**Hand-over note: comet impactor spacecraft**

I visited a university-led comet science team and the firm that builds their carrier spacecraft. They need one impactor, for one mission. The carrier lets it go a day before the encounter. It must steer itself into the sunlit side of the nucleus and send pictures until it hits, at about 10 km/s, through dust.

**Impact**
- At least 100 kg packed at the front, spread over at least 500 mm, to open a wide crater.
- At least 40% of the flying mass in a material that neither reacts with the comet's water nor crowds its spectrum.

**Flight**
- 25 m/s of sideways correction in all, and 6 m/s within any one minute.
- Pictures that show 5 m features from 200 km, and hold an 8 km nucleus whole from 1,000 km.
- 64 kbit/s to the carrier, up to 7,500 km away.
- 117 W on average at 28 V, for 24 hours alone.

**Fit**
- At most 410 kg fuelled.
- The 601 kg carrier rides on top at launch: 7.5 g, up or down.
- Carrier: three M10 separation bolts on a 900 mm circle, in cups of 35° half angle. Its bay takes 370 mm above the bolt plane. Its umbilical is 510 mm from the axis, 70° round from one bolt.
- Launcher's adapter: three 90° cones with M16 bolts on an 856 mm circle, in line with the carrier's bolts, with 160 mm free below them.
- Release at 0.3 m/s or more.
- A round transport container, 1.45 m inside, with all ground protection on. Crane lifting in the clean room.

**Safety**
- Until it is armed, no single fault may start a burn or a release.

We have a spacecraft maker's usual shop and suppliers: welding, composites, machining, casting, sheet work, optics, forging, printing, electronics and plating.

**Design reasoning**

## What the last day and the launch ask

The flight is short, but the launch is hard. The carrier presses or pulls with 601 kg × 7.5 g = 44 kN, or 15 kN at each of three fittings. My own 372 kg adds 9 kN at each, so each launch foot bears 24 kN.

A correction of 6 m/s in a minute needs 372 × 0.1 = 37 N. For 5 m features at 200 km I want two pixels across each, so 12.5 µrad a pixel or finer.

## Choices that shape the craft

| Question | Option | Result |
|---|---|---|
| Carrier's load | Through the deck, 100 mm from leg to adapter | 1.5 kN m on a strip 200 wide and 20 thick: 113 MPa before the craft's own weight. Rejected |
| | Posts straight over the launch feet | The deck carries the craft and, since the two bolt circles differ, at most 15 kN × 22 mm = 0.33 kN m from the carrier. Chosen |
| Front mass | One copper plate, 500 × 57 | Reaches 100 kg, but blocks the camera's view and gives the dust shields no support at their middle. Rejected |
| | Stack of cored discs, 600 across | Carries the shields, and has a window for the camera. Chosen |
| Steering | Two 22 N thrusters on each of four sides | 44 N. At an estimated 13 N each near the end of the tank, only 4.3 m/s a minute. Rejected |
| | Four on one side; roll first, then burn | 88 N. Chosen |
| Optics | Straight lens, f = 2,100 | About 2 m long. Rejected |
| | Two folded mirrors | 353 mm from secondary to detector. Chosen |
| Energy | Rechargeable cells, about 150 Wh/kg | 19 kg for 2.8 kWh. Rejected |
| | Primary lithium cells | 16 kg for about 7 kWh. Chosen |

## A deck that hangs between two neighbours

The deck is a 1,000 mm aluminium plate, 20 thick, behind a 10 mm copper face. Three slots let the adapter's pedestals reach the launch feet. Over each slot two milled legs carry a head with the carrier's cone seat. At its window a leg's post is 22 × 30 mm, so 7.5 kN gives 11 MPa of direct stress; the bending there, to which the 22 mm offset adds, is still to be worked out. The deck hangs on the legs' heels and toes. I estimate its peak at 79 MPa, or 129 with the loads opposed, to be tested.

Each leg has one dowel in the deck and one in the head. A spacing error then only swings the leg within its screws' play. Heads and launch feet are set in a master gauge before tightening.

## Copper in front

Copper meets the chemistry need: it doesn't react with water, and has few strong spectral lines. Six discs, with two shields between them, stack 134 mm deep. Without window or pockets they would weigh about 185 kg; honeycomb pockets and the window bring that to 113 kg. Nine M8 bolts from behind hold them: 113 kg × 7.5 g is 8.3 kN, under 1 kN a bolt on average.

Three copper shields, 760 across and 1.5 thick, stand 30 and 36 mm apart, so that a grain broken up by one sheet spreads before the next. The first two are also clamped between discs. The camera's window stays open to dust.

## Pushing through the centre of mass

The divert thrusters sit at heights 200 and 300, and the centre of mass at 246. Sideways it lies 24 mm off the thrust line: 88 N × 0.024 m = 2.1 N m, far more than the 1 N attitude thrusters can hold. The divert thrusters on one side therefore pulse at about 83%. Four attitude thrusters share one bracket.

At 2,200 m/s of exhaust, 25 m/s takes 372 × 25 / 2,200 = 4.2 kg of hydrazine. I carry 8 kg. The 12.5 l tank starts at 24 bar: 2.4 × 138.5 / (2 × 1.5) = 111 MPa in its titanium shell. A diaphragm parts liquid from gas. Film heaters and laminate washers are there to keep the wetted parts from freezing, which a heat balance must confirm, and a loop in the outlet tube lets the tank move on its legs.

## Seeing until impact

A 1,024-pixel detector with 21 µm pixels suits any focal length from 1,680 (detail) to 2,690 mm (field). I take 2,100: 10 µrad a pixel. The primary is 124 mm across. An error of 0.1 mm in mirror spacing moves the focus by 3.5 mm, so the tube is carbon fibre, its end fittings are titanium, and two shims are lapped at alignment. Three flexures keep deck distortion out of the tube. A copper rod takes the detector's heat to a shaded radiator.

## Power, release and arming

Nine strings of nine cells give 252 Ah. The mean load takes 117 / 28 = 4.2 A, so four strings would cover the energy. Nine keep each cell at 1 A of its 2 A when the bus is at its 9 A limit, for 9 kg more.

Three springs push over 34 mm with 136 N on average: 14 J. Against the pair's reduced mass of 230 kg that is 0.35 m/s. Their rates are matched to the centre of mass. Each release nut has two initiators on separate circuits.

Pulling the arming plug cuts the battery, the thruster valves and the latch valve's opening coil, and parts the firing banks from the nuts. The latch valve and a thruster valve stand in series.

## Making a single craft

For one unit I avoid special dies and moulds. Pockets get cutter-sized corner radii, and sheet brackets bend at an inside radius equal to their thickness.

| Pieces | Material | Process |
|---|---|---|
| Discs, hood posts | Copper | Milled |
| Shields, deck face | Copper | Laser-cut |
| Deck, hood panels | Aluminium 6061 | Routed; ribs inside the panels |
| Legs, heads, launch feet | Aluminium 7075 | Milled |
| Tank halves | Titanium grade 2 | Spun, welded to rings |
| Propellant lines | Titanium grade 2 | Bent tube, welded in sockets |
| Thruster flanges, chambers, nozzles | Stainless 316 | Turned, welded |
| Divert brackets | Aluminium 6061 | Milled, valve slots open at one side |
| Other brackets, thruster covers | Aluminium 5052 | Laser-cut, bent |
| Battery case, avionics trays | Aluminium 6061 | Milled |
| Insulating spacers | Phenolic laminate | Turned |

Bought in: mirrors, detector, carbon tube, valves, cells, release nuts, star tracker, gyros and radio.

## Building it and getting back in

1. Deck, copper face, discs and shields.
2. Divert thruster branches, welded and X-rayed in a jig, then slid into their brackets; the attitude cluster; then the tank.
3. Battery, avionics, telescope, star tracker, gyros and radio.
4. Separation fittings and umbilical tower; then, from the front, the radiator with its shade, the camera's baffle and the sun sensors.
5. Hood posts; battery and release nuts plugged in; hood panels.
6. Caps, covers and lifting frame; last, a red safe plug in the arming socket. It links nothing: with the arming plug in already, people would fuel, lift and uncap an armed craft.

The green arming plug is packed beside the craft and isn't drawn, so the model's flight motions run with the red one in. It takes the red one's place at the launcher, once the carrier is on and all other handwork there is done. A hand reaches it from the side, through the 198 mm between deck and carrier. Whatever encloses the craft on the launcher needs a door there too. Its place and size have still to be worked out with the launch firm, and the model doesn't have it.

The harness rings the tank above the avionics boxes, laced to six posts, and drops between the boxes. Fill valve, gas valve and arming plug stay reachable below the hood.

## Check against the brief

| Target | Verdict |
|---|---|
| 100 kg over 500 mm | Met: 113 kg over 600 mm |
| 40% inert | Met: discs, deck face and shields alone are 164 of 372 kg, 44% |
| 410 kg | Not shown until weighed: the budget is 364 dry + 8 fuel, 38 kg under, but the outer blankets aren't drawn |
| 25 m/s; 6 m/s a minute | 25 m/s met by calculation: fuel for 47 m/s. 6 m/s a minute is open: about 7.8 m/s a minute after the roll, at the lowest estimated thrust. To be fired. Half a turn at roughly 0.3 N m adds some 35 s to the 46 s that 6 m/s takes, so the minute is missed if it includes the roll: may the craft roll beforehand? If not, its attitude thrusters must give about 2 N m |
| 5 m at 200 km; 8 km at 1,000 km | Met on geometry: 2 m a pixel; 10.2 km field. Sharpness to be tested. At 16 bits the whole nucleus can't be sent before impact |
| 117 W, 24 h | Met: 252 / 4.2 = 60 h |
| Radio range and rate | Rate met by the 64 kbit/s radio; range to be tested, after a link budget with the carrier's antenna |
| 7.5 g | To be tested |
| 0.3 m/s release | 0.35 before friction; to be tested |
| Carrier and adapter patterns | Met: M10 and 35° cones on 900 mm, umbilical at 510 mm and 70°; M16 and 90° cups on 856 mm |
| 370 above, 160 below | Met as launched: 331 and 140 mm. The camera's ground cover reaches 168 below, so it must come off first |
| 1.45 m container | Met: 1.30 m |
| Crane lifting | To be tested: 380 kg with the ground gear puts about 1.4 kN on the worst of the frame's three eyes |
| Single faults | Two barriers in each path; to be tested. Arming after all other handwork is missed until the launcher has a door for it |
| Dust | To be tested; what the mirrors take through the open window must be worked out first |
| Steering itself to the sunlit side | Not shown: camera, star tracker, gyros and processor are aboard, but the guidance program has still to be written and tried |

Still open:
- There is one processor, one radio and one star tracker. I must ask the science team whether one failure may end the mission; if not, they have to be doubled.
- The three separation switches are in series, so one that sticks open stops every thruster. A two-out-of-three circuit would cure that, but isn't in the model.
- Stainless chambers are weak at 800 °C and suit only short burns. Creep over the 190 s or so that 25 m/s takes must be calculated, and the alloy changed if it fails.
- A 15 ms attitude pulse, at roughly 0.3 N m and 30 kg m², changes the turning rate by about 0.15 mrad/s. Exposures must stay well under 0.07 s to keep smear below a pixel.
- A full 16-bit frame takes 262 s to send, so the last pictures must be cropped. From 1,000 km only 100 s remain, and the nucleus alone, 800 × 800 pixels, takes 160 s: that picture must go out at 8 bits a pixel, in 80 s, with coarser shades. Will those do for the team?

design.py (build123d, millimetres) builds the pieces and their assembly, and ends with product, the parts list, where each made piece names the folder of its shop programs. Its other words: bodies: what moves as one, the first standing still; joins: how the copies of a body hold; joints: a tree, each at 0 in the pose drawn; stops: copies that meet at the end of a range; rocks: how it rocks; springs: their two ends; cables: drawn only; order: each copy with the way it comes from, and how far; show: about six seconds of the product at work; stands: false if it is held, hung or bolted down; spins: how it spins; yearly: how many are made in a year; spec: the ratings, loads, sizes and flows of such a product; drives: what moves each axis; balances: it walks, flies, swims or balances. Part 1 of 5:

FILE: design.py
"""Z runs from the copper nose to the rear panel. Azimuths count from the camera (+x) toward +y."""

import math
from collections import namedtuple

from build123d import *


# ---- Sizes ----

# Deck: an aluminium plate behind a copper face
DECK_R, DECK_T, FACE_T, FACE_Z = 500, 20, 10, 148
DECK_Z = FACE_Z + FACE_T
TOP = DECK_Z + DECK_T
SLOT_AZ = (0, 120, 240)
SLOT_IN, SLOT_END, SLOT_OUT, SLOT_FLAT, SLOT_HALF_ANGLE, SLOT_CORNER = 384, 424, 453, 80, 28.5, 7
TAPE_T, SILVER_TAPE_AZ, SILVER_TAPE_ARC = 0.3, (147, 327), 15
EARTH_AT = ((469, 166), (481, 142), (457, 322), (483, 161), (451, 162), (485, 323))  # radius and azimuth; the first three take a wire each
PIN_HOLE_R, PIN_HOLE_AZ = 397, (164, 170, 273)
TAP_DEPTH = 12
FACE_SCREW_R, FACE_SCREW_AZ = 322, range(40, 400, 60)  # behind the shields
ISOLATOR_D, ISOLATOR_T = 14, 2  # laminate washers keep the heated feed system off the deck
FOOT_Z = TOP + ISOLATOR_T
CENTRE_OF_MASS = (-29, -3, 246)  # in flight, with hydrazine, harness and blankets

# Cratering mass: (front radius, rear radius, thickness) of each chamfered disc
NOSE_Z, DISC_LAND, DISC_LEAD_IN, SHIELD_T = 28, 1.5, 1, 1.5
DISCS = ((20, 108, 17), (108, 194, 30), (194, 240, 25), (240, 275, 25), (275, 300, 20), (300, 300, 14))
DISC_NAMES = ("Nose disc", "Second disc", "Third disc", "Fourth disc", "Fifth disc", "Base disc")
DISC_Z = [NOSE_Z + sum(d[2] for d in DISCS[:k]) + min(k, 2) * SHIELD_T for k in range(len(DISCS) + 1)]
CAP_R = DISCS[-1][1]
CELL_PITCH, CELL_WALL, CELL_FLOOR, CELL_CORNER = 54, 3, 6.3, 7  # honeycomb pockets, which leave 113 kg
NOSE_BOLT_CELLS, NOSE_BOLT_SUNK = ((0, 1), (-1, 0), (1, -1)), 3
CAP_BOLT_CELLS = ((0, 3), (0, -3), (-3, 3), (-3, 0), (2, 1), (2, -3))
CLOCK_CELL, PILOT_D, CLOCK_D = (-2, 1), 12, 10

# Dust shields: the first two are clamped between the discs, so that they are held at the middle as well as at the rim
SHIELD_NAMES = ("Front shield", "Middle shield", "Rear shield")
SHIELD_R, SHIELD_Z = 380, (DISC_Z[1] - SHIELD_T, DISC_Z[2] - SHIELD_T, 114)
POST_R, SPACER_D = 365, 11
POST_AZ = (2, 20, 55, 85, 115, 145, 175, 201, 235, 265, 295, 325)  # 30 apart, but for three that clear the window and a notch
NOTCH_AZ, NOTCH_W, NOTCH_R = (40, 130, 220, 310), 72, 316
STRIP = (70, 22, 1.5)
SPOKE_STRIP_R, SPOKE_STRIP_AZ = 240, (55, 115, 145, 175, 205, 235, 265, 295)
RIM_STRIP_R, RIM_STRIP_AZ = 367, (70, 100, 160, 190, 250, 280, 340)
FOIL_AT, FOIL_SIZE, FOIL_T, FOIL_TURN = (62, 212), 128, 0.3, -12

# Camera
WINDOW_X, WINDOW_Y = (160, 350), (-58, 115)
SHADE_AT, SHADE_R, SHADE_T, SHADE_Z, RADIATOR_T = (242, -58), 108, 1.5, 37, 10
RADIATOR_HOLES, RADIATOR_GAP = ((-57, -27), (0, -77), (20, -27)), 4
COLD_ROD_AT, COLD_D, COLD_Z, COLD_STRAP, COLD_HOLE_D = (235, -82), 12, 478, (20, 1.5), 18  # copper from the CCD to the radiator, 18 K a watt
CAMERA_AT, APERTURE, CAMERA_HOLE_D = (255, 28), 124, 146
BAFFLE, BAFFLE_WALL, BAFFLE_Z, PLATE_T = (180, 160), 3, 46, 4
BAFFLE_POSTS, COVER_PINS, BAFFLE_SCREW_X, BAFFLE_SCREW_Z = (156, 136), (132, 112), (-45, -18, -7, 22), 52
COVER_PIN_OFFSET = 4  # one pin stands aside, so that the cover goes on one way only
LENS_COVER, HANDLE_ARM, HANDLE_RISE, HANDLE_T = (168, 152, 3), 49, 30, 6
TUBE_D, TUBE_WALL, TUBE_Z, TUBE_L = 140, 2, 75, 346
SECONDARY_Z, PRIMARY_Z, PRIMARY_FOCUS, SECONDARY_RADIUS = 95.5, 395, 360, 146  # f = 2100, with the focus on the CCD
SECONDARY_D, SECONDARY_T, SECONDARY_CONIC, PRIMARY_T = 26, 7, -2, 18  # a hyperboloid to the primary's paraboloid
HUB_D, HUB_Z, PRIMARY_PAD, CIRCLIP = 35, 389, (46, 2), (33, 41, 1.5)  # DIN 471 groove, ring and thickness
SPIDER_FLANGE, SPIDER_T, SPIDER_HUB_R, SECONDARY_SHIM_T, SECONDARY_SCREW_R = 3, 10, 23, 1.5, 18.5
CUP_D, CUP_WALL, CUP_BASE, CUP_END_Z, LIGHT_TUBE_Z = 50, 1.5, 8.5, 162, 240  # between them, cup and tube hide the sky from the CCD
BOND = 0.2  # silicone between the tube and the aluminium in and round it
MIRROR_CELL_Z, SHIM_T, FLEXURE_R, FLEXURE_L, MOUNT_RING_T = 415, 2, 83, 72, 12
CAMERA_BOX, CAMERA_BOX_Z, CAMERA_BOARD, CAMERA_LEDGE = (96, 42), 427, 74, 25
CAMERA_BOARD_HOLES, CAMERA_LID_HOLES, CAMERA_FOOT_HOLES, CAMERA_WINDOW_D = 66, 86, 40, COLD_D + 2
CCD = (31, 50, 3.2)

# Thrusters: z runs along the exhaust from the flange's seat
# The capillary's bore meters the flow: of 24 bar it takes 8 in a divert thruster and 12 in an attitude thruster
Engine = namedtuple("Engine", "flange_d flange_t pcd screw nose d wall solid barrier chamber length throat exit feed bore seat valve_d valve_l stub")
DIVERT = Engine(48, 5, 38, 4, 8, 24, 1.5, 15, 30, 58, 84, 4, 20, 2, 0.8, 2.4, 26, 52, 28)  # 22 N
ATTITUDE = Engine(34, 4, 26, 3, 5, 11, 1, 11, 23, 39, 51, 1, 8, 1.6, 0.2, 1.2, 18, 38, 22)  # 1 N
VALVE_LIFT, LATCH_LIFT, LATCH_SEAT = 0.8, 1.5, 3
DIVERT_AZ, DIVERT_R, DIVERT_T, DIVERT_Z = 240, 480, 250, (200, 300)
BRACKET_W, BRACKET_L, BRACKET_FACE, BRACKET_WALL = 60, 140, 10, 6
BRACKET_FEET, TROUGH_SCREW_Z = ((-130, 16), (-130, -10), (-106, 16), (-106, -10)), (-18, -7)
VALVE_SLOT, VALVE_SLOT_L, BRANCH_DRAW = DIVERT.valve_d + 1, BRACKET_FACE + 10, 60  # the welded branch slides in from the open side
TROUGH_Z, TROUGH_X, TROUGH_T = 135, (12, 88), 1.5
DUST_PLATE = ((358, 322), (366, 340), (488, 308), (480, 205), (445, 200), (412, 222))
DUST_POSTS, DUST_Z, DUST_T = ((372, 320), (408, 268), (420, 236)), (122, 142), 2
CLUSTER_AZ, CLUSTER_R, CLUSTER_Z, CLUSTER_T = 150, 467, 282, 4
EAR_AT, EAR_AIM, EAR_FOLD, EAR, EAR_HOLE = (86, 28), 38, 65, (42, 38), 20  # the lower plumes clear the deck out to 25 degrees

# Feed system
LINE_D, LINE_WALL, LINE_BEND, LINE_Z, LINE_ASIDE = 6.35, 0.9, 13, 208, 165
HIGH_LINE_R, HIGH_LINE_Z, GAS_LINE_Z = 179, 257, 620
OUTLET_D, OUTLET_L, OUTLET_SOCKET_Z, OUTLET_LOOP = 18, 22, 15, (90, 78)  # the loop lets the tank sway and swell on its legs
MANIFOLD_D, MANIFOLD_WALL, DIVERT_MANIFOLD_L, CLUSTER_MANIFOLD_L = 18, 4, 118, 148
BLOCK, BLOCK_FEET, BRANCH_R, LATCH_R, LATCH_L = (30, 36, 43), 50, 212, 108, 92
TUBE_SOCKET_D, TUBE_SOCKET_L, TUBE_IN = 6.5, 5, 3  # a tube finds its length in its socket before it is welded
FILTER_D, LATCH_D, TRANSDUCER_D, SERVICE_VALVE_D = 28, 34, 24, 18
FILM_T, ADHESIVE, BARE_END = 0.2, 0.05, 10  # film heaters keep all that is wetted above +10 C, and leave the welds bare
VALVE_HEATER_L, MANIFOLD_HEATER_L = 10, 16
HEATED_LINE_D = LINE_D + 2 * (ADHESIVE + FILM_T)
CLIP_W, CLIP_T, CLIP_REACH, TRANSDUCER_REACH, LINE_POST_D = 12, 0.4, 13, 21, 10
TANK_R, TANK_WALL, TANK_POLE, TANK_Z, PORT_L, PORT_BOSS_R = 140, 1.5, 138.5, 403, 32.5, 20  # 12.5 l: 8 kg of hydrazine blow down from 24 to 9 bar
GIRTH_IN, GIRTH_OUT, GIRTH_T, GIRTH_SCREW_R, GIRTH_DOWEL_AZ = 136, 164, 14.5, 151, (35, 215)
SHELL_SEAT = 2.5
SHELL_Z = GIRTH_T - SHELL_SEAT
GLAND, GLAND_DEPTH, GLAND_LIP = (139, 145), 3.2, 1.3
DIAPHRAGM_T, BEAD_R, BEAD = 1.5, 139.3, 4  # the bead is squeezed 20% and fills 83% of its groove
HARNESS_POST_D, HARNESS_POST_L = 12, GAS_LINE_Z - CLIP_T - TANK_Z - GIRTH_T
TANK_LEG_R, TANK_LEG_AZ, TANK_LEG_D = 158, (60, 180, 300), 25
SERVICE_AZ, SERVICE_R, SERVICE_T, SERVICE_THREAD, SERVICE_STUB = 300, 430, 3, 17, 36
SERVICE_BUSH, SERVICE_HOLE_D = (22, 12.2, 3), 15.2  # two laminate bushes keep each valve off its bracket, so that 3 W hold the fill valve 60 K above the deck
FILL_AT, GAS_AT, ARMING_AT = (22, LINE_Z), (12, 262), (-24, 225)

HEAD_R, HEAD_Z, HEAD_T = 450, 335, 30
HEAD = ((24, 30), (4, 58), (-38, 86), (-52, 66), (-80, 30))
LEG_AT, LEG_SPLAY, LEG_T, LEG_TOPS = (-22, 60), 36, 30, (-15, 15)
LEG_HEEL, LEG_TOE, LEG_DOWEL, LEG_CORNER = 80, 165, 130, 6.5
LEG_POST, LEG_SOLE, LEG_SOLE_SCREWS, LEG_WINDOW = 50, 30, (-12, 12), ((-3, 62), (52, 62), (-3, 125))  # its post stands over the slot, on the launch foot
# The three pedestals of the launcher's adapter reach up through the deck's slots. Each has a 90 degree cone and an M16 separation bolt for a launch foot,
# which bears 24 kN: the carrier's 15 come straight down the posts, and the deck hangs on the legs with the craft's own 9
LAUNCH_FOOT, LAUNCH_FOOT_CORNER, LAUNCH_THREAD, LAUNCH_CUP_D = (42, 168, 40), 12, 16, 28
HEEL_SCREW, TOE_SCREW = (95, 72), (153, 26)  # along the foot, and the height of the seat; the heel's screw takes the pull
SEAT_H = 11  # each bipod bears 15 kN of the carrier at launch, up or down, SEAT_H over its head
PLUNGER_X, PLUNGER_D, STROKE, SWITCH_AT = -52, 16, 35, (-55, -42)  # the carrier takes up 34 of the stroke
BUSH_BORE, BUSH_FLANGE = PLUNGER_D + 0.06, 3  # pressing the bush in closes it by about as much
CAN_BORE, CAN_DEPTH, CAN_PCD, PISTON_L, SPRING_L = 31, 99, 46, 12, 84
SPRING_WIRE, SPRING_D, SPRING_MEAN_COILS, SPRING_FREE = 3, 30, 9, 101  # 68 to 204 N on average, 14 J from three
SPRING_NAMES = ("Light plunger spring", "Plunger spring", "Heavy plunger spring")
TOWER_AZ, TOWER_W, TOWER_BLOCK_T, CHEEK_T = 70, 70, 14, 4
TOWER_FOOT, TOWER_TOP, TOWER_H, UMBILICAL_PULL = (400, 488), (470, 550), 172, 14

# Boxes on the deck
BATTERY_AZ, BATTERY_R, BATTERY, BATTERY_DEEP, BATTERY_SHALLOW, BATTERY_RISE = 180, 188, (292, 342), 86, 70, 4
# A cell gives 0.45 A at the mean load and 0.8 of its 2 A in a burn; at 3.1 V a cell, behind two diodes, the bus still has 27 V
CELL_D, CELL_L, CELL_STEP, STRING_STEP, SERIES, PARALLEL = 33.4, 126, 34, 30, 9, 9  # sleeved DD cells 124 long, with their tabs, in nested columns
CELL_PAD, CELL_PAD_SQUEEZE, LEAD_HOLE_D = (290, 16, 3), 1, 8  # foam at both ends insulates each string's tabs
POTTING_T, POTTING_FREEBOARD, CELL_CUSP = 0.8, 2, 5  # silicone all round each can, poured until the base is nearly full
BATTERY_TIES = [(x, y) for x in (-139, 139) for y in (44, 146, 248, 326)]
BATTERY_FIELD, BATTERY_FIELD_Y = (252, 240), 140
GALLERY, GALLERY_Y, JUNCTION, JUNCTION_Y = (252, 60, 18), 302, (236, 10, 12), 279  # the leads meet in the base's back
HATCH, HATCH_SCREW_X, HATCH_SCREW_Y = (266, 78, 2), (-110, -40, 40, 110), 35
LUG_H, LUG_SET_BACK, BATTERY_GRIP = 11, 50, 40
COMPUTER_AZ, INTERFACE_AZ, SLICE_R, SLICE, SLICE_WALL, LID_T = 120, 240, 246, (160, 250, 33), 10, 3
BOARD, BOARD_Y, BOARD_T, BOARD_LEDGE, BOARD_HOLES = (138, 194), 108, 1.6, 10, (128, 80)  # the leads' plugs lie in the room above the board
SLICE_TIES, SOCKET_X, SOCKET_Z = [(x, y) for x in (-75, 75) for y in (60, 230)], (-42, 0, 42), 22
HEADER_WAYS = {"Power board": (10, 14, 14), "Processor board": (16, 14, 12), "Link board": (16, 12, 12), "Pyro board": (8, 6, 12), "Driver board": (12, 8, 8)}
HEADER_SET_BACK, HEADER_PEG_Y, HEADER_PEG_IN = 10, 5.8, 2.16  # Micro-Fit 3.0 headers lie flat, with their mouths at the board's top edge
# The angle from a connector's master key to its second key. No two sockets of a box are keyed alike; P fires the release nuts, and S arms the craft
KEYS = {"": 180, "A": 45, "B": 70, "C": 95, "D": 120, "E": 145, "F": 215, "G": 240, "H": 265, "P": 290, "S": 315}
TRACKER_AZ, TRACKER_R, TRACKER_Z, TRACKER_FEET, PEDESTAL = 52, 270, 290, (76, 126), (100, 140, 49)
GYRO_AZ, GYRO_R, GYRO, GYRO_FEET = 300, 270, (150, 180, 150), (110, 194)
RADIO_AZ, RADIO_R, RADIO, RADIO_FEET = 82, 270, (140, 50, 120), (152, 30)
SUN_AZ, SUN_R, SUN_Z, SUN_W, SUN_L, SUN_T, SUN_SENSOR_X, SUN_FEET = (151, 331), 456, 80, 56, 88, 2, 64, (6, 30)

HOOD_Z, HOOD_APOTHEM, PANEL_T, REAR_T, RIB = (380, 690), (366, 326), 10, 12, 12
HOOD_LEAN = math.degrees(math.atan2(HOOD_APOTHEM[0] - HOOD_APOTHEM[1], HOOD_Z[1] - HOOD_Z[0]))
PANEL_H, PANEL_SKIN, REAR_SKIN = 311, 7, 8
PANEL_SCREWS = {-1: (25, 145, 265), 1: (45, 165, 285)}  # up the left and the right edge, staggered to miss each other in the post
CORNER_T, CORNER_DEPTH, CORNER_LEG, CORNER_TOE, CORNER_PIN_R, CORNER_SCREW_R, REAR_SCREW_R = 28, 28, (380, 402), (366, 16), 373, 391, 360
ANTENNA_D, ANTENNA_T, PATCH_D, PATCH_T, FEED_X, ANTENNA_PCD = 130, 3, 54, 0.5, 9, 112

# Red covers and lifting frame
COVER_T, COVER_Z, COVER_H, COVER_BEND = 2, 183, 147, 35
DIVERT_COVER = ((410, 166), (572, 190), (572, 322), (325, 388), (308, 325))
CLUSTER_COVER_R, CLUSTER_COVER_W, CLUSTER_COVER_SIDE, CLUSTER_COVER_BEND, CLUSTER_NOTCH = 485, 310, 47, 20, (76, 44)
COVER_POST, COVER_SCREW_IN, THUMB_SCREW_IN, THUMB_SCREW_L = (25, 16), 11, 17, 160
COVER_DOWEL_X, COVER_DOWEL_PROUD = 10, 4  # too short for a cover to cock on
FRAME_APOTHEM, FRAME_Z, BEAM, BEAM_WALL, GUSSET_T, STRAP_T, SLEEVE_D = 480, 424, 50, 6, 8, 4, 16
GUSSET_SCREWS, STRAP_SCREWS = (204, 226, 248), ((208, 12), (230, 12), (252, 12), (252, -12))
POST_BEAM_SCREWS = (70, 133)  # in the outer wall of the beam over the second lift post
LIFT_R, LIFT_AZ, LIFT_POST_D, LIFT_POST_TOP, LIFT_COLLAR, PAD_D, PAD_T, WASHER_T = 466, (186, 315, 84), 26, 400, (34, 12), 86, 12, 1.6
RETAINER, RETAINER_ROOM = (14, 7.95, 1), (16, 2)  # a plastic washer keeps each bolt in its pad

# ISO metric: pitch, clearance hole, cap head diameter, its key, button head diameter, its height, nut across flats, nut height
Metric = namedtuple("Metric", "pitch clear cap key button dome flats nut")
M = {
    3: Metric(0.5, 3.4, 5.5, 2.5, 5.7, 1.65, 5.5, 2.4),
    4: Metric(0.7, 4.5, 7, 3, 7.6, 2.2, 7, 3.2),
    5: Metric(0.8, 5.5, 8.5, 4, 9.5, 2.75, 8, 4.7),
    6: Metric(1, 6.6, 10, 5, 10.5, 3.3, 10, 5.2),
    8: Metric(1.25, 9, 13, 6, 14, 4.4, 13, 6.8),
    10: Metric(1.5, 11, 16, 8, 17.5, 5.5, 16, 8.4),
    16: Metric(2, 17.5, 24, 14, 28, 8.8, 24, 14.8),
}
PRESS, SLIP, FREE = -0.02, 0.02, 0.3  # holes for dowels; where two dowels share a joint, FREE takes up the error of their spacing

# ---- Frames and shared features ----

ON = (Align.CENTER, Align.CENTER, Align.MIN)
UNDER = (Align.CENTER, Align.CENTER, Align.MAX)
FLIP = Rot(180, 0, 0)
UPRIGHT = Plane((0, 0, 0), x_dir=(0, 1, 0), z_dir=(1, 0, 0)).location  # z outward, y up
SIDEWAYS = Rot(90, 0, 0)  # x outward, y up
SIDES = (-1, 1)


def cos(angle):
    return math.cos(math.radians(angle))


def sin(angle):
    return math.sin(math.radians(angle))


def tan(angle):
    return math.tan(math.radians(angle))


def polar(r, azimuth):
    return r * cos(azimuth), r * sin(azimuth)


def facing(azimuth, r=0, aside=0, z=0):
    """A frame whose x points outward at that azimuth."""
    return Rot(0, 0, azimuth) * Pos(r, aside, z)


def corners(size, z=0):
    return [Pos(i * size[0] / 2, j * size[1] / 2, z) for i in SIDES for j in SIDES]


def ring_of(r, angles, z=0):
    return [Pos(*polar(r, a), z) for a in angles]


def keyed(kind, key):
    return f"{kind} {key}".strip()


def seen_from_above(places, z):
    return [Pos(p.position.X, p.position.Y, z) for p in places]


def drill(places, d, depth):
    """Holes that go in along each place's -z."""
    with Locations(*places):
        Cylinder(d / 2, depth, align=UNDER, mode=Mode.SUBTRACT)


def blind(places, d, depth):
    """Holes that end in the drill's point."""
    drill(places, d, depth)
    with Locations(*(place * Pos(0, 0, -depth) for place in places)):
        Cone(0, d / 2, d / 2 / tan(59), align=UNDER, mode=Mode.SUBTRACT)


def tap(places, d, depth):
    """Blind threads, with the core drilled two pitches deeper."""
    drill(places, d, depth)
    drill(places, round(d - M[d].pitch, 1), depth + 2 * M[d].pitch)


def turn(*profile):
    """Adds the body that a profile of (r, z) sweeps about z."""
    with BuildSketch(Plane.XZ) as section:
        Polygon(*profile, align=None)
    revolve(section.sketch, Axis.Z)


def outline(points, radius=0):
    with BuildSketch() as shape:
        Polygon(*points, align=None)
        if radius:
            fillet(shape.vertices(), radius)
    face = shape.face()
    return face if face.normal_at().Z > 0 else -face


def beyond(edge, angle, radius, t):
    """Where a sheet goes on after a bend. An edge has x along it, y out of the sheet, and the metal from z = 0 to t."""
    axis = t + radius if angle > 0 else -radius
    return edge * Pos(0, 0, axis) * Rot(angle, 0, 0) * Pos(0, 0, -axis)


def fold(edge, width, angle, radius, t):
    """Adds a bend at an edge, upward if the angle is positive, and gives the frame of the flange."""
    section = edge * Plane.XZ.location * Pos(0, t / 2) * Face.make_rect(width, t)
    axis = Axis((0, 0, t + radius if angle > 0 else -radius), (math.copysign(1, angle), 0, 0)).located(edge)
    revolve(section, axis, abs(angle))
    return beyond(edge, angle, radius, t)


def flange(frame, points, t):
    extrude(frame * outline(points), t)


def strip(width, length):
    return (-width / 2, 0), (width / 2, 0), (width / 2, length), (-width / 2, length)


def band(path, radius, t, height):
    """Adds an upright sheet whose outside follows a path that turns left."""
    ways = [(Vector(b) - Vector(a)).normalized() for a, b in zip(path, path[1:])]
    turns = [0, *(a.get_angle(b) for a, b in zip(ways, ways[1:])), 0]
    for k, way in enumerate(ways):
        lead, trail = (radius * tan(a / 2) for a in turns[k : k + 2])
        length = (Vector(path[k + 1]) - Vector(path[k])).length - lead - trail
        wall = Plane(Vector(path[k]) + way * lead + Vector(0, 0, height / 2), x_dir=(0, 0, 1), z_dir=(-way.Y, way.X, 0)).location
        flange(wall, strip(height, length), t)
        if turns[k + 1]:
            fold(wall * Pos(0, length), height, turns[k + 1], radius - t, t)


def on_wall(a, b, along, z):
    """The place on the outside of a band's wall from a to b, with z pointing out."""
    way = (Vector(b) - Vector(a)).normalized()
    start = Vector(a) if along >= 0 else Vector(b)
    return Plane(start + way * along + Vector(0, 0, z), x_dir=way, z_dir=(way.Y, -way.X, 0)).location


def cell(i, j):
    return i * CELL_PITCH * cos(30), (j + i / 2) * CELL_PITCH


def cap_radius(z):
    k = max(i for i in range(len(DISCS)) if DISC_Z[i] <= z)
    front, rear, t = DISCS[k]
    return min(front + (rear - front) * (z - DISC_Z[k]) / (t - DISC_LAND), rear)


def hood_apothem(z):
    return HOOD_APOTHEM[0] - (z - HOOD_Z[0]) * tan(HOOD_LEAN)


def panel_half_width(up):
    return (HOOD_APOTHEM[0] - up * sin(HOOD_LEAN)) * tan(30)


def panel_frame(azimuth):
    """The inner face of a hood panel: x across, y up its slope."""
    return facing(azimuth, HOOD_APOTHEM[0], 0, HOOD_Z[0]) * UPRIGHT * Rot(-HOOD_LEAN, 0, 0)


def panel_holes(side, z):
    return [Pos(side * (panel_half_width(up) - 9), up, z) for up in PANEL_SCREWS[side]]


# ---- Where everything stands ----

CAMERA = Pos(*CAMERA_AT)
SHADE = Pos(*SHADE_AT)
RADIATOR_R, RADIATOR_Z = SHADE_R - SHADE_T, FACE_Z - RADIATOR_GAP - RADIATOR_T
CUP_Z = TUBE_Z - SPIDER_FLANGE + SPIDER_T + SECONDARY_SHIM_T
SECONDARY_SCREWS = ring_of(SECONDARY_SCREW_R, (30, 150, 270))
PAD_Z = PRIMARY_Z - PRIMARY_PAD[1]
DETECTOR_Z = CAMERA_BOX_Z + CAMERA_LEDGE
COLD_SPAN = Vector(COLD_ROD_AT) - Vector(CAMERA_AT)
CAMERA_COVER_PINS = [Pos(COVER_PIN_OFFSET * (k == 0), 0) * p for k, p in enumerate(corners(COVER_PINS))]
BAFFLE_SCREWS = [Pos(x, -BAFFLE[1] / 2, BAFFLE_SCREW_Z - BAFFLE_Z) * SIDEWAYS for x in BAFFLE_SCREW_X]
COVER_FACE_Z = BAFFLE_Z - PLATE_T - LENS_COVER[2]
HANDLE_POSTS = ring_of(HANDLE_ARM, (90, 210, 330))
FLEXURES = ring_of(FLEXURE_R, (90, 210, 330))
SHADE_SCREWS = [facing(a, SHADE_R, 0, RADIATOR_Z + RADIATOR_T / 2) * UPRIGHT for a in (195, 270, 345)]
CAMERA_SOCKET = Pos(-CAMERA_BOX[0] / 2, 0, 15) * Rot(0, -90, 0)

EAR_EDGES = [Pos(i * EAR_AT[0], j * EAR_AT[1]) * Rot(0, 0, -i * (90 - j * EAR_AIM)) for i in SIDES for j in SIDES]
EAR_SEATS = [beyond(edge, -EAR_FOLD, CLUSTER_T, CLUSTER_T) * Pos(0, EAR_HOLE, CLUSTER_T) for edge in EAR_EDGES]
CLUSTER = facing(CLUSTER_AZ, CLUSTER_R, 0, CLUSTER_Z) * UPRIGHT
CLUSTER_FOOT_EDGE = Pos(0, FOOT_Z - CLUSTER_Z + 2 * CLUSTER_T) * Rot(0, 0, 180)
CLUSTER_FEET = [beyond(CLUSTER_FOOT_EDGE, -90, CLUSTER_T, CLUSTER_T) * Pos(s * 30, 16) * FLIP for s in SIDES]
CLUSTER_REACH = EAR_SEATS[3].position.Y / (sin(EAR_FOLD) * sin(EAR_AIM))  # from a seat back to the manifold's axis
CLUSTER_MANIFOLD_R = CLUSTER_R + EAR_SEATS[3].position.Z - CLUSTER_REACH * cos(EAR_FOLD)
CLUSTER_MANIFOLD = facing(CLUSTER_AZ, CLUSTER_MANIFOLD_R, 0, CLUSTER_Z) * SIDEWAYS
BRACKETS = [facing(DIVERT_AZ, DIVERT_R, s * DIVERT_T, FOOT_Z) for s in SIDES]
DIVERT_SEATS = [Pos(0, 0, z - FOOT_Z) * UPRIGHT * Rot(0, 0, 90) for z in DIVERT_Z]  # each flange has a screw above and below its slot
BRACKET_H, BRACKET_CHIN, VALVE_LEAD_X = DIVERT_Z[1] - FOOT_Z + 25, 28, -30
BRACKET_BACK = [(0, BRACKET_H), (-22, BRACKET_H), (-BRACKET_L, 16)]
MANIFOLD_BORE = MANIFOLD_D - 2 * MANIFOLD_WALL
MANIFOLD_BACK = DIVERT.valve_l + DIVERT.stub + MANIFOLD_BORE / 2
DIVERT_MID = sum(DIVERT_Z) / 2
DIVERT_MANIFOLDS = [b * Pos(-MANIFOLD_BACK, 0, DIVERT_MID - FOOT_Z) for b in BRACKETS]
TROUGH_SCREWS = [Pos(-BRACKET_FACE / 2, s * BRACKET_W / 2, z) * Rot(-s * 90, 0, 0) for s in SIDES for z in TROUGH_SCREW_Z]
THRUSTERS = {
    "Divert": (DIVERT, [b * seat for b in BRACKETS for seat in DIVERT_SEATS]),
    "Attitude": (ATTITUDE, [CLUSTER * seat for seat in EAR_SEATS]),
}

BLOCKS = [facing(DIVERT_AZ, 0, 0, FOOT_Z), facing(DIVERT_AZ, BRANCH_R, 0, FOOT_Z) * Rot(0, 0, 180)]
FRONT_PORT, SIDE_PORT = (side / 2 - TUBE_IN for side in BLOCK[:2])
FILTER, FILTER_L = facing(DIVERT_AZ, FRONT_PORT, 0, LINE_Z) * UPRIGHT, LATCH_R - FRONT_PORT
LATCH = facing(DIVERT_AZ, LATCH_R, 0, LINE_Z) * UPRIGHT
TRANSDUCER = facing(DIVERT_AZ - 90, SIDE_PORT, 0, LINE_Z) * UPRIGHT
LATCH_FEET = [Pos(s * 24, FOOT_Z - LINE_Z + 6, LATCH_L / 2) * Rot(-90, 0, 0) for s in SIDES]
SERVICE = facing(SERVICE_AZ, SERVICE_R, 0, FOOT_Z) * UPRIGHT
SERVICE_FOOT_EDGE = Pos(0, 2 * SERVICE_T) * Rot(0, 0, 180)
SERVICE_FEET = [beyond(SERVICE_FOOT_EDGE, 90, SERVICE_T, SERVICE_T) * Pos(s * 42, 16, SERVICE_T) for s in SIDES]
SERVICE_PORTS = [Pos(aside, z - FOOT_Z, SERVICE_T) for aside, z in (FILL_AT, GAS_AT)]
SERVICE_VALVES = [SERVICE * p * Pos(0, 0, SERVICE_BUSH[2]) for p in SERVICE_PORTS]
ARMING = Pos(ARMING_AT[0], ARMING_AT[1] - FOOT_Z, SERVICE_T)


def spot(azimuth, r, aside, z):
    return facing(azimuth, r, aside, z).position


# Centre lines of the propellant tubes; the divert line runs along the battery's side
DIVERT_LINE = [
    Vector(BRANCH_R, SIDE_PORT),
    Vector(BRANCH_R, (BRANCH_R * cos(30) - LINE_ASIDE) / sin(30)),
    Vector((LINE_ASIDE + DIVERT_T * sin(30)) / cos(30), DIVERT_T),
    Vector(DIVERT_R - MANIFOLD_BACK - MANIFOLD_BORE / 2, DIVERT_T),
]
CLUSTER_LINE = [
    spot(DIVERT_AZ, BRANCH_R, 0, FOOT_Z + BLOCK[2] - TUBE_IN),
    spot(DIVERT_AZ, BRANCH_R, 0, HIGH_LINE_Z),
    spot(BATTERY_AZ, HIGH_LINE_R, 95, HIGH_LINE_Z),
    spot(BATTERY_AZ, HIGH_LINE_R, -LINE_ASIDE, HIGH_LINE_Z),
    spot(BATTERY_AZ, 220, -LINE_ASIDE, LINE_Z),
    spot(BATTERY_AZ, 385, -LINE_ASIDE, LINE_Z),
    spot(CLUSTER_AZ, CLUSTER_MANIFOLD_R, 0, LINE_Z),
    spot(CLUSTER_AZ, CLUSTER_MANIFOLD_R, 0, CLUSTER_Z - MANIFOLD_BORE / 2),
]
OUTLET_AZ, OUTLET_Z = DIVERT_AZ - 180, TANK_Z - SHELL_Z - TANK_POLE - OUTLET_SOCKET_Z
OUTLET_LINE = [
    spot(OUTLET_AZ, 0, OUTLET_D / 2 - TUBE_IN, OUTLET_Z),
    spot(OUTLET_AZ, 0, OUTLET_LOOP[1], OUTLET_Z),
    spot(OUTLET_AZ, *OUTLET_LOOP, LINE_Z),
    spot(OUTLET_AZ, OUTLET_LOOP[0], 0, LINE_Z),
    spot(OUTLET_AZ, FRONT_PORT, 0, LINE_Z),
]
SERVICE_END = SERVICE_R + SERVICE_T + SERVICE_BUSH[2] - SERVICE_STUB
FILL_LINE = [
    spot(DIVERT_AZ, 0, SIDE_PORT, LINE_Z),
    spot(DIVERT_AZ, 0, 290, LINE_Z),
    spot(SERVICE_AZ, 372, 120, LINE_Z),
    spot(SERVICE_AZ, 372, *FILL_AT),
    spot(SERVICE_AZ, SERVICE_END, *FILL_AT),
]
GAS_LINE = [
    Vector(0, 0, TANK_Z + SHELL_Z + TANK_POLE + PORT_L),
    Vector(0, 0, GAS_LINE_Z),
    spot(SERVICE_AZ, 180, 0, GAS_LINE_Z),
    spot(SERVICE_AZ, 372, GAS_AT[0], 340),
    spot(SERVICE_AZ, 372, *GAS_AT),
    spot(SERVICE_AZ, SERVICE_END, *GAS_AT),
]

# Clips have x along their tube and y toward their screw; the gas line's stands on a harness post
LINE_CLIPS = [
    facing(BATTERY_AZ, HIGH_LINE_R, -35, HIGH_LINE_Z) * Rot(0, 0, 90),
    facing(BATTERY_AZ, 235, -LINE_ASIDE, LINE_Z) * Rot(0, 0, 180),
    facing(DIVERT_AZ + 90, 250, 0, LINE_Z),
]
TRANSDUCER_CLIP = facing(DIVERT_AZ - 90, 66, 0, LINE_Z)
POST_TURN = math.degrees(math.asin(CLIP_REACH / GIRTH_SCREW_R))
GAS_CLIP = facing(SERVICE_AZ, GIRTH_SCREW_R * cos(POST_TURN), 0, GAS_LINE_Z)
HARNESS_POST_AZ = [a + POST_TURN for a in range(0, 360, 60)]
CLIP_SCREWS = [*(clip * Pos(0, CLIP_REACH) for clip in LINE_CLIPS), TRANSDUCER_CLIP * Pos(0, TRANSDUCER_REACH), GAS_CLIP * Pos(0, CLIP_REACH)]

HEADS = [facing(a, HEAD_R, 0, HEAD_Z) for a in SLOT_AZ]
LEGS = [Pos(LEG_AT[0], s * LEG_AT[1], TOP - HEAD_Z) * Rot(0, 0, 180 - s * LEG_SPLAY) for s in SIDES]
LAUNCH_SEAT = Pos(LEG_AT[0], 0, TOP + LEG_SOLE - LAUNCH_FOOT[2] - HEAD_Z)
LAUNCH_SCREWS = seen_from_above([LAUNCH_SEAT.inverse() * leg * Pos(x, 0) for leg in LEGS for x in LEG_SOLE_SCREWS], 0)
CAN_SCREWS = ring_of(CAN_PCD / 2, (60, 180, 300))
NUT_SOCKET = Pos(0, 0, -70) * FLIP
# Each spring's rate is matched to its share of the mass, so that the three push through the centre of mass
SPRING_COILS = [round(SPRING_MEAN_COILS / (1 + 2 * Vector(CENTRE_OF_MASS).dot(Vector(polar(1, a))) / (HEAD_R + PLUNGER_X)), 1) for a in SLOT_AZ]
TOWER = facing(TOWER_AZ, 0, 0, TOP)
TOWER_FEET = [Pos(sum(TOWER_FOOT) / 2, 0, TOWER_BLOCK_T) * p for p in corners((68, 40))]
UMBILICAL = Pos(sum(TOWER_TOP) / 2, 0, TOWER_H)
UMBILICAL_SCREWS = ring_of(28, (45, 135, 225, 315))
CHEEK_HOLES = [(sum(TOWER_FOOT) / 2 + s * 18, TOWER_BLOCK_T / 2) for s in SIDES] + [(sum(TOWER_TOP) / 2 + s * 32, TOWER_H - TOWER_BLOCK_T / 2) for s in SIDES]

BATTERY_FRAME = facing(BATTERY_AZ, BATTERY_R + BATTERY_DEEP, 0, TOP + BATTERY_RISE) * UPRIGHT  # on the parting of its halves
BATTERY_LUG_X = BATTERY[0] / 2 + 6.5
BATTERY_FEET = [facing(BATTERY_AZ, BATTERY_R + BATTERY_DEEP + i * LUG_SET_BACK, j * BATTERY_LUG_X, TOP) for i in SIDES for j in SIDES]
BATTERY_SOCKET = Pos(0, BATTERY[1], 11 - BATTERY_DEEP) * Rot(-90, 0, 0)
STRINGS = [Pos((k - PARALLEL // 2) * STRING_STEP, BATTERY[1] / 2 + SIDES[k % 2] * CELL_STEP / 4) * Rot(0, 0, 90) for k in range(PARALLEL)]
STRING_END = (SERIES - 1) * CELL_STEP / 2  # its last cell, behind which the leads leave
CELL_ROOM = CELL_L / 2 + CELL_PAD[2] - CELL_PAD_SQUEEZE
BATTERY_BACK = Pos(0, GALLERY_Y, -BATTERY_DEEP) * FLIP
HATCH_SCREWS = [Pos(x, s * HATCH_SCREW_Y) for x in HATCH_SCREW_X for s in SIDES]
STACKS = [facing(a, SLICE_R, 0, TOP) * UPRIGHT for a in (COMPUTER_AZ, INTERFACE_AZ)]
SLICES = [stack * Pos(0, 0, k * SLICE[2]) for stack in STACKS for k in range(3)]
SLICE_FEET = [Pos(s * (SLICE[0] / 2 + 8), LUG_H, SLICE[2] / 2) * Rot(-90, 0, 0) for s in SIDES]
SLICE_SOCKETS = [Pos(x, SLICE[1], SOCKET_Z) * Rot(-90, 0, 0) for x in SOCKET_X]
BOARD_SEAT = Pos(0, BOARD_Y, BOARD_LEDGE)
BOARD_SCREWS = [Pos(s * BOARD_HOLES[0] / 2, k * BOARD_HOLES[1]) for s in SIDES for k in (-1, 0, 1)]
TRACKER = facing(TRACKER_AZ, TRACKER_R, 0, TOP + PEDESTAL[2])
GYROS = facing(GYRO_AZ, GYRO_R, 0, TOP)
TRANSCEIVER = facing(RADIO_AZ, RADIO_R, 0, TOP)
TRACKER_SOCKET, GYRO_SOCKET, RADIO_SOCKET = Pos(-35, 0, TRACKER_Z - TOP - PEDESTAL[2] + 58), Pos(-45, -50, GYRO[2]), Pos(-40, 0, RADIO[2])
RADIO_JACK, JACK_D, JACK_L, SMA_PITCH = Pos(40, 0, RADIO[2]), 6.35, 9, 25.4 / 36  # SMA, 1/4-36
SUN_BRACKETS = [facing(a, SUN_R, 0, SUN_Z) for a in SUN_AZ]
SUN_SCREWS = [Pos(x, s * (SUN_W / 2 + 11), FACE_Z - SUN_Z - SUN_T) * FLIP for x in SUN_FEET for s in SIDES]
CORNER_AZ, PANEL_AZ = range(30, 360, 60), range(0, 360, 60)
ROOF = HOOD_Z[1] + REAR_T

# The harness's connectors, by port: the trays' in threes, then battery, camera, star tracker, gyros, radio and the release nuts
SOCKETS = [s * p for s in SLICES for p in SLICE_SOCKETS] + [BATTERY_FRAME * BATTERY_SOCKET, CAMERA * Pos(0, 0, CAMERA_BOX_Z) * CAMERA_SOCKET]
PORTS = SOCKETS + [TRACKER * TRACKER_SOCKET, GYROS * GYRO_SOCKET, TRANSCEIVER * RADIO_SOCKET] + [h * NUT_SOCKET for h in HEADS]
BATTERY_PORT, CAMERA_PORT, TRACKER_PORT, GYRO_PORT, RADIO_PORT, *NUT_PORTS = range(len(SLICES) * len(SOCKET_X), len(PORTS))
PORT_KEYS = ["", *"ABCDEFGH", "", *"APCDEFGH", *[""] * 5, *"PPP"]

CLUSTER_COVER = [
    (CLUSTER_COVER_R - CLUSTER_COVER_SIDE, -CLUSTER_COVER_W / 2),
    (CLUSTER_COVER_R, -CLUSTER_COVER_W / 2),
    (CLUSTER_COVER_R, CLUSTER_COVER_W / 2),
    (CLUSTER_COVER_R - CLUSTER_COVER_SIDE, CLUSTER_COVER_W / 2),
]
COVER_ROWS = (COVER_SCREW_IN, COVER_H - COVER_SCREW_IN)
COVERS = [  # the left divert cover is the right one upside down
    (facing(DIVERT_AZ, 0, 0, COVER_Z + COVER_H) * FLIP, DIVERT_COVER),
    (facing(DIVERT_AZ, 0, 0, COVER_Z), DIVERT_COVER),
    (facing(CLUSTER_AZ, 0, 0, COVER_Z), CLUSTER_COVER),
]


def cover_holes(path):
    """Two screws at each end of a cover, for the posts it stands on. The cluster cover's posts stand outside it, clear of the thrusters."""
    side = Pos(0, 0, -COVER_T) * FLIP if path is CLUSTER_COVER else Pos()
    return [on_wall(a, b, along, z) * side for a, b, along in ((*path[:2], 9), (*path[-2:], -9)) for z in COVER_ROWS]


def cover_post_at(screw):
    out = Plane(screw).z_dir
    middle = screw.position - out * (COVER_T + THUMB_SCREW_IN)
    return Plane((middle.X, middle.Y, TOP), x_dir=out, z_dir=(0, 0, 1)).location


BEAM_R = FRAME_APOTHEM - BEAM / 2
BEAM_UNDER = [Pos(BEAM_R, s * y, FRAME_Z) * FLIP for s in SIDES for y in GUSSET_SCREWS]
BEAM_SIDE = [Pos(FRAME_APOTHEM, s * y, FRAME_Z + BEAM / 2 + z) * UPRIGHT for s in SIDES for y, z in STRAP_SCREWS]
POST_BEAM_SIDE = [Pos(FRAME_APOTHEM, y, FRAME_Z + BEAM / 2) * UPRIGHT for y in POST_BEAM_SCREWS]

AT = {
    # Deck and fore-body
    "Deck": [Pos(0, 0, DECK_Z)],
    "Deck face": [Pos(0, 0, FACE_Z)],
    "Face dowel": ring_of(405, (288, 48), FACE_Z + 1),
    "Face screw": [p * FLIP for p in ring_of(FACE_SCREW_R, FACE_SCREW_AZ, FACE_Z)],
    "Earth screw": [Pos(*polar(*at), FACE_Z) * FLIP for at in EARTH_AT],
    "Rim tape": [Pos(0, 0, FACE_Z)],
    "Silver tape": [facing(a, z=FACE_Z) for a in SILVER_TAPE_AZ],
    "Slot tape": [facing(a, z=FACE_Z) for a in SLOT_AZ],
    **{name: [Pos(0, 0, z)] for name, z in zip(DISC_NAMES, DISC_Z)},
    "Pilot dowel": [Pos(0, 0, NOSE_Z + 10)],
    "Clocking dowel": [Pos(*cell(*CLOCK_CELL), TOP - 94)],
    "Nose bolt": [Pos(*cell(*c), TOP - NOSE_BOLT_SUNK) for c in NOSE_BOLT_CELLS],
    "Cap bolt": [Pos(*cell(*c), TOP) for c in CAP_BOLT_CELLS],
    **{name: [Pos(0, 0, z)] for name, z in zip(SHIELD_NAMES, SHIELD_Z)},
    **{name: ring_of(POST_R, POST_AZ, z + SHIELD_T) for name, z in zip(("Front spacer", "Middle spacer", "Rear spacer"), SHIELD_Z)},
    "Shield rod": ring_of(POST_R, POST_AZ, DECK_Z + 9),
    "Shield nut": [p * FLIP for p in ring_of(POST_R, POST_AZ, SHIELD_Z[0])],
    "Blanket tape": [facing(a, SPOKE_STRIP_R, 0, SHIELD_Z[0] - STRIP[2] - (0 if k else FOIL_T)) for k, a in enumerate(SPOKE_STRIP_AZ)]  # the first laps over the foil
    + [facing(a, RIM_STRIP_R, 0, SHIELD_Z[0] - STRIP[2]) * Rot(0, 0, 90) for a in RIM_STRIP_AZ],
    "Foil patch": [Pos(*FOIL_AT, SHIELD_Z[0] - FOIL_T) * Rot(0, 0, FOIL_TURN)],
    "Disc of names": [Pos(*FOIL_AT, SHIELD_Z[0] + SHIELD_T)],
    # Camera
    "Baffle": [CAMERA * Pos(0, 0, BAFFLE_Z)],
    "Baffle screw": [CAMERA * Pos(0, 0, BAFFLE_Z) * p for p in BAFFLE_SCREWS],
    "Baffle post": [CAMERA * p for p in corners(BAFFLE_POSTS, BAFFLE_Z)],
    "Baffle stud": [CAMERA * p for p in corners(BAFFLE_POSTS, DECK_Z + 7)],
    "Aperture plate": [CAMERA * Pos(0, 0, BAFFLE_Z - PLATE_T)],
    "Aperture screw": [CAMERA * p * FLIP for p in corners(BAFFLE_POSTS, BAFFLE_Z - PLATE_T)],
    "Rubber bush": [CAMERA * p for p in seen_from_above(CAMERA_COVER_PINS, BAFFLE_Z - PLATE_T)],
    "Camera cover": [CAMERA * Pos(0, 0, COVER_FACE_Z)],
    "Camera cover pin": [CAMERA * p for p in seen_from_above(CAMERA_COVER_PINS, COVER_FACE_Z)],
    "Handle post": [CAMERA * p * Pos(0, 0, COVER_FACE_Z - HANDLE_RISE) for p in HANDLE_POSTS],
    "Handle": [CAMERA * Pos(0, 0, COVER_FACE_Z - HANDLE_RISE - HANDLE_T)],
    "Handle screw": [CAMERA * p * Pos(0, 0, COVER_FACE_Z - HANDLE_RISE - HANDLE_T) * FLIP for p in HANDLE_POSTS],
    "Handle post screw": [CAMERA * p * Pos(0, 0, COVER_FACE_Z + LENS_COVER[2]) for p in HANDLE_POSTS],
    "Radiator": [SHADE * Pos(0, 0, RADIATOR_Z)],
    "Radiator spacer": [SHADE * Pos(*h, FACE_Z - RADIATOR_GAP) for h in RADIATOR_HOLES],
    "Radiator screw": [SHADE * Pos(*h, RADIATOR_Z) * FLIP for h in RADIATOR_HOLES],
    "Cold rod": [Pos(*COLD_ROD_AT, RADIATOR_Z + RADIATOR_T)],
    "Cold rod screw": [Pos(*COLD_ROD_AT, RADIATOR_Z) * FLIP],
    "Cold finger": [CAMERA * Pos(0, 0, DETECTOR_Z)],
    "Cold bush": [Pos(*COLD_ROD_AT, TOP), CAMERA * Pos(0, 0, CAMERA_BOX_Z + CAMERA_BOX[1] + LID_T)],
    "Cold strap": [Plane(Vector(*CAMERA_AT, COLD_Z) + COLD_SPAN / 2, x_dir=COLD_SPAN, z_dir=(0, 0, 1)).location],
    "Cold strap screw": [Pos(*at, COLD_Z + COLD_STRAP[1]) for at in (COLD_ROD_AT, CAMERA_AT)],
    "Shade": [SHADE * Pos(0, 0, SHADE_Z)],
    "Shade screw": [SHADE * p for p in SHADE_SCREWS],
    "Telescope tube": [CAMERA * Pos(0, 0, TUBE_Z)],
    "Spider": [CAMERA * Pos(0, 0, TUBE_Z - SPIDER_FLANGE)],
    "Secondary pad": [CAMERA * Pos(0, 0, CUP_Z - SECONDARY_SHIM_T)],
    "Secondary cup": [CAMERA * Pos(0, 0, CUP_Z)],
    "Secondary screw": [CAMERA * p * FLIP for p in seen_from_above(SECONDARY_SCREWS, TUBE_Z - SPIDER_FLANGE)],
    "Secondary mirror": [CAMERA * Pos(0, 0, SECONDARY_Z)],
    "Primary mirror": [CAMERA * Pos(0, 0, PRIMARY_Z)],
    "Primary pad": [CAMERA * Pos(0, 0, PAD_Z)],
    "Primary circlip": [CAMERA * Pos(0, 0, PAD_Z - CIRCLIP[2])],
    "Mirror cell": [CAMERA * Pos(0, 0, MIRROR_CELL_Z)],
    "Light tube": [CAMERA * Pos(0, 0, LIGHT_TUBE_Z)],
    "Mount ring": [CAMERA * Pos(0, 0, TOP + FLEXURE_L)],
    "Flexure": [CAMERA * p * Pos(0, 0, TOP) for p in FLEXURES],
    "Flexure stud": [CAMERA * p * Pos(0, 0, TOP + 7) for p in FLEXURES],
    "Flexure screw": [CAMERA * p * Pos(0, 0, TOP + FLEXURE_L + MOUNT_RING_T) for p in FLEXURES],
    "Focus shim": [CAMERA * Pos(0, 0, CAMERA_BOX_Z - SHIM_T)],
    "Camera box": [CAMERA * Pos(0, 0, CAMERA_BOX_Z)],
    "Camera box screw": [CAMERA * p for p in corners((CAMERA_FOOT_HOLES,) * 2, CAMERA_BOX_Z + 4)],
    "Detector board": [CAMERA * Pos(0, 0, DETECTOR_Z + BOARD_T) * FLIP],
    "CCD": [CAMERA * Pos(0, 0, DETECTOR_Z - CCD[2])],
    "Detector screw": [CAMERA * p for p in corners((CAMERA_BOARD_HOLES,) * 2, DETECTOR_Z + BOARD_T)],
    "Camera lid": [CAMERA * Pos(0, 0, CAMERA_BOX_Z + CAMERA_BOX[1])],
    "Camera lid screw": [CAMERA * p for p in corners((CAMERA_LID_HOLES,) * 2, CAMERA_BOX_Z + CAMERA_BOX[1] + LID_T)],
    # Propulsion
    **{f"{kind} {part}": seats for kind, (_, seats) in THRUSTERS.items() for part in ("flange", "chamber", "nozzle", "capillary", "catalyst", "heater", "valve", "poppet")},
    **{f"{kind} seal": [p * Pos(0, 0, -0.6) for p in seats] for kind, (_, seats) in THRUSTERS.items()},
    **{f"{kind} valve heater": [p * Pos(0, 0, 3 - e.valve_l) for p in seats] for kind, (e, seats) in THRUSTERS.items()},
    **{f"{kind} screw": [p * Pos(s * e.pcd / 2, 0, e.flange_t) for p in seats for s in SIDES] for kind, (e, seats) in THRUSTERS.items()},
    "Nozzle cap": [p * Pos(0, 0, DIVERT.length) for p in THRUSTERS["Divert"][1]],
    "Small nozzle cap": [p * Pos(0, 0, ATTITUDE.length) for p in THRUSTERS["Attitude"][1]],
    "Left bracket": BRACKETS[:1],
    "Right bracket": BRACKETS[1:],
    "Bracket screw": [b * Pos(x, s * y, BRACKET_WALL) for b, s in zip(BRACKETS, SIDES) for x, y in BRACKET_FEET],
    "Bracket blanket": [b * Pos(0, s * BRACKET_W / 2 + (s > 0) * TAPE_T) * SIDEWAYS for b, s in zip(BRACKETS, SIDES)],
    "Heat trough": [b * Pos(0, 0, TROUGH_Z - FOOT_Z) for b in BRACKETS],
    "Trough screw": [b * p * Pos(0, 0, TROUGH_T) for b in BRACKETS for p in TROUGH_SCREWS],

    "Dust plate": [facing(DIVERT_AZ, z=z) * side for z in DUST_Z for side in (Pos(0, 0, DUST_T) * FLIP, Pos())],
    **{name: [facing(DIVERT_AZ, r, s * aside, z + DUST_T) for s in SIDES for r, aside in DUST_POSTS] for name, z in zip(("Long dust spacer", "Short dust spacer"), DUST_Z)},
    "Dust plate screw": [facing(DIVERT_AZ, r, s * aside, DUST_Z[0]) * FLIP for s in SIDES for r, aside in DUST_POSTS],
    "Cluster bracket": [CLUSTER],
    "Cluster screw": [CLUSTER * p for p in CLUSTER_FEET],
    "Divert manifold": DIVERT_MANIFOLDS,
    "Cluster manifold": [CLUSTER_MANIFOLD],
    "Manifold plug": [m * end * Pos(0, 0, DIVERT_MANIFOLD_L / 2) for m in DIVERT_MANIFOLDS for end in (Pos(), FLIP)]
    + [CLUSTER_MANIFOLD * end * Pos(0, 0, CLUSTER_MANIFOLD_L / 2) for end in (Pos(), FLIP)],
    "Manifold heater": [m * Pos(0, 0, -MANIFOLD_HEATER_L / 2) for m in DIVERT_MANIFOLDS] + [CLUSTER_MANIFOLD * end * Pos(0, 0, BARE_END) for end in (Pos(), FLIP)],
    **{name: [facing(DIVERT_AZ, z=LINE_Z) * side for side in (FLIP, Pos())] for name in ("Divert line", "Divert line heater")},
    **{name: [Pos(CLUSTER_LINE[0])] for name in ("Cluster line", "Cluster line heater")},
    **{name: [Pos(FILL_LINE[0])] for name in ("Fill line", "Fill line heater")},
    **{name: [Pos(OUTLET_LINE[0])] for name in ("Outlet line", "Outlet line heater")},
    "Gas line": [Pos(GAS_LINE[0])],
    "Line clip": LINE_CLIPS,
    "Transducer clip": [TRANSDUCER_CLIP],
    "Gas line clip": [GAS_CLIP],
    "Clip screw": [p * Pos(0, 0, CLIP_T) for p in CLIP_SCREWS],
    "Tall line post": seen_from_above(CLIP_SCREWS[:1], TOP),
    "Line post": seen_from_above(CLIP_SCREWS[1:4], TOP),
    "Line post stud": seen_from_above(CLIP_SCREWS[:4], TOP + 7),
    "Tank block": BLOCKS[:1],
    "Feed block": BLOCKS[1:],
    "Feed block screw": [b * Pos(0, s * BLOCK_FEET / 2, 6) for b in BLOCKS for s in SIDES],
    "Block heater": [BLOCKS[0] * Pos(0, 0, BLOCK[2]), BLOCKS[1] * Pos(-BLOCK[0] / 2, 0, BLOCK[2] / 2) * Rot(0, -90, 0)],
    "Filter": [FILTER],
    "Filter heater": [FILTER * Pos(0, 0, FILTER_L / 2 - 15)],
    "Latch valve": [LATCH],
    "Latch heater": [LATCH * Pos(0, 0, 23)],
    "Latch poppet": [LATCH],
    "Latch screw": [LATCH * p for p in LATCH_FEET],
    "Pressure transducer": [TRANSDUCER],
    "Transducer heater": [TRANSDUCER * Pos(0, 0, 29)],
    "Tank half": [Pos(0, 0, TANK_Z) * side * Pos(0, 0, SHELL_Z) for side in (FLIP, Pos())],
    "Tank outlet": [facing(OUTLET_AZ + 90, z=TANK_Z - SHELL_Z - TANK_POLE) * FLIP],
    "Tank port": [Pos(0, 0, TANK_Z + SHELL_Z + TANK_POLE)],
    "Lower girth ring": [Pos(0, 0, TANK_Z - GIRTH_T)],
    "Upper girth ring": [Pos(0, 0, TANK_Z)],
    "Girth screw": ring_of(GIRTH_SCREW_R, [a for a in range(0, 360, 10) if a not in TANK_LEG_AZ], TANK_Z + GIRTH_T),
    "Girth dowel": ring_of(TANK_LEG_R, GIRTH_DOWEL_AZ, TANK_Z - 12),
    "Harness stud": ring_of(GIRTH_SCREW_R, HARNESS_POST_AZ, TANK_Z + GIRTH_T + 9),
    "Harness post": [facing(a, GIRTH_SCREW_R, 0, TANK_Z + GIRTH_T) for a in HARNESS_POST_AZ],
    "Diaphragm": [Pos(0, 0, TANK_Z)],
    "Tank heater": [Pos(0, 0, TANK_Z - SHELL_Z) * FLIP],
    "Tank leg": ring_of(TANK_LEG_R, TANK_LEG_AZ, TOP),
    "Tank stud": ring_of(TANK_LEG_R, TANK_LEG_AZ, TOP + 16),
    "Tank screw": ring_of(TANK_LEG_R, TANK_LEG_AZ, TANK_Z + GIRTH_T),
    "Service bracket": [SERVICE],
    "Service screw": [SERVICE * p for p in SERVICE_FEET],
    "Service bush": [SERVICE * p * side for p in SERVICE_PORTS for side in (Pos(), Pos(0, 0, -SERVICE_T) * FLIP)],
    "Service valve": SERVICE_VALVES,
    "Fill valve heater": [SERVICE_VALVES[0] * Pos(0, 0, 9)],
    "Service nut": [SERVICE * p * Pos(0, 0, -SERVICE_T - SERVICE_BUSH[2]) * FLIP for p in SERVICE_PORTS],
    "Arming socket": [SERVICE * ARMING],
    "Safe plug": [SERVICE * ARMING],
    "Arming nut": [SERVICE * ARMING * Pos(0, 0, -SERVICE_T) * FLIP],
    "Dust cap": [SERVICE_VALVES[1] * Pos(0, 0, 30)] + [b * Pos(SUN_SENSOR_X, 0, -18) * FLIP for b in SUN_BRACKETS],
    # Separation
    "Bipod head": HEADS,
    "Bipod leg": [h * leg for h in HEADS for leg in LEGS],
    "Bipod foot screw": [h * leg * Pos(TOE_SCREW[0], 0, TOE_SCREW[1]) for h in HEADS for leg in LEGS],
    "Bipod heel screw": [h * leg * Pos(HEEL_SCREW[0], 0, HEEL_SCREW[1]) for h in HEADS for leg in LEGS],
    "Bipod foot dowel": [h * leg * Pos(LEG_DOWEL, 0, -15) for h in HEADS for leg in LEGS],
    "Bipod head dowel": [h * leg * Pos(0, 0, HEAD_Z - TOP - 10) for h in HEADS for leg in LEGS],
    "Bipod head screw": [h * leg * Pos(x, 0, HEAD_Z + HEAD_T - TOP) for h in HEADS for leg in LEGS for x in LEG_TOPS],
    "Launch foot": [h * LAUNCH_SEAT for h in HEADS],
    "Launch foot screw": [h * LAUNCH_SEAT * p * FLIP for h in HEADS for p in LAUNCH_SCREWS],
    "Cone seat": [h * Pos(0, 0, HEAD_T) for h in HEADS],
    "Cone screw": [h * Pos(0, s * 17, HEAD_T + 5) for h in HEADS for s in SIDES],
    "Release nut": HEADS,
    "Separation switch": [h * Pos(*SWITCH_AT) for h in HEADS],
    "Plunger": [h * Pos(PLUNGER_X, 0) for h in HEADS],
    "Plunger bush": [h * Pos(PLUNGER_X, 0) for h in HEADS],
    **{name: [h * Pos(PLUNGER_X, 0, -CAN_DEPTH)] for name, h in zip(SPRING_NAMES, HEADS)},
    "Spring can": [h * Pos(PLUNGER_X, 0) for h in HEADS],
    "Can screw": [h * Pos(PLUNGER_X, 0, -6) * p * FLIP for h in HEADS for p in CAN_SCREWS],
    "Tower foot": [TOWER * Pos(sum(TOWER_FOOT) / 2, 0)],
    "Tower foot screw": [TOWER * p for p in TOWER_FEET],
    "Tower cheek": [TOWER * Pos(0, y) * SIDEWAYS for y in (-TOWER_W / 2, TOWER_W / 2 + CHEEK_T)],
    "Tower top": [TOWER * UMBILICAL * Pos(0, 0, -TOWER_BLOCK_T)],
    "Cheek screw": [TOWER * Pos(x, s * (TOWER_W / 2 + CHEEK_T), z) * Rot(-s * 90, 0, 0) for s in SIDES for x, z in CHEEK_HOLES],
    "Umbilical": [TOWER * UMBILICAL],
    "Umbilical insert": [TOWER * UMBILICAL],
    "Umbilical screw": [TOWER * UMBILICAL * p * Pos(0, 0, 4) for p in UMBILICAL_SCREWS],
    "Umbilical cap": [TOWER * UMBILICAL * Pos(0, 0, 16)],
    # Battery, avionics and sensors
    "Battery base": [BATTERY_FRAME],
    "Battery cover": [BATTERY_FRAME],
    "Cell string": [BATTERY_FRAME * p for p in STRINGS],
    "Cell pad": [BATTERY_FRAME * p * end * Pos(0, 0, CELL_L / 2 - CELL_PAD_SQUEEZE) for end in (FLIP, Pos()) for p in STRINGS],
    "Cell potting": [BATTERY_FRAME],
    "Battery junction": [BATTERY_FRAME * Pos(0, JUNCTION_Y, GALLERY[2] - BATTERY_DEEP) * FLIP],
    "Battery hatch": [BATTERY_FRAME * BATTERY_BACK],
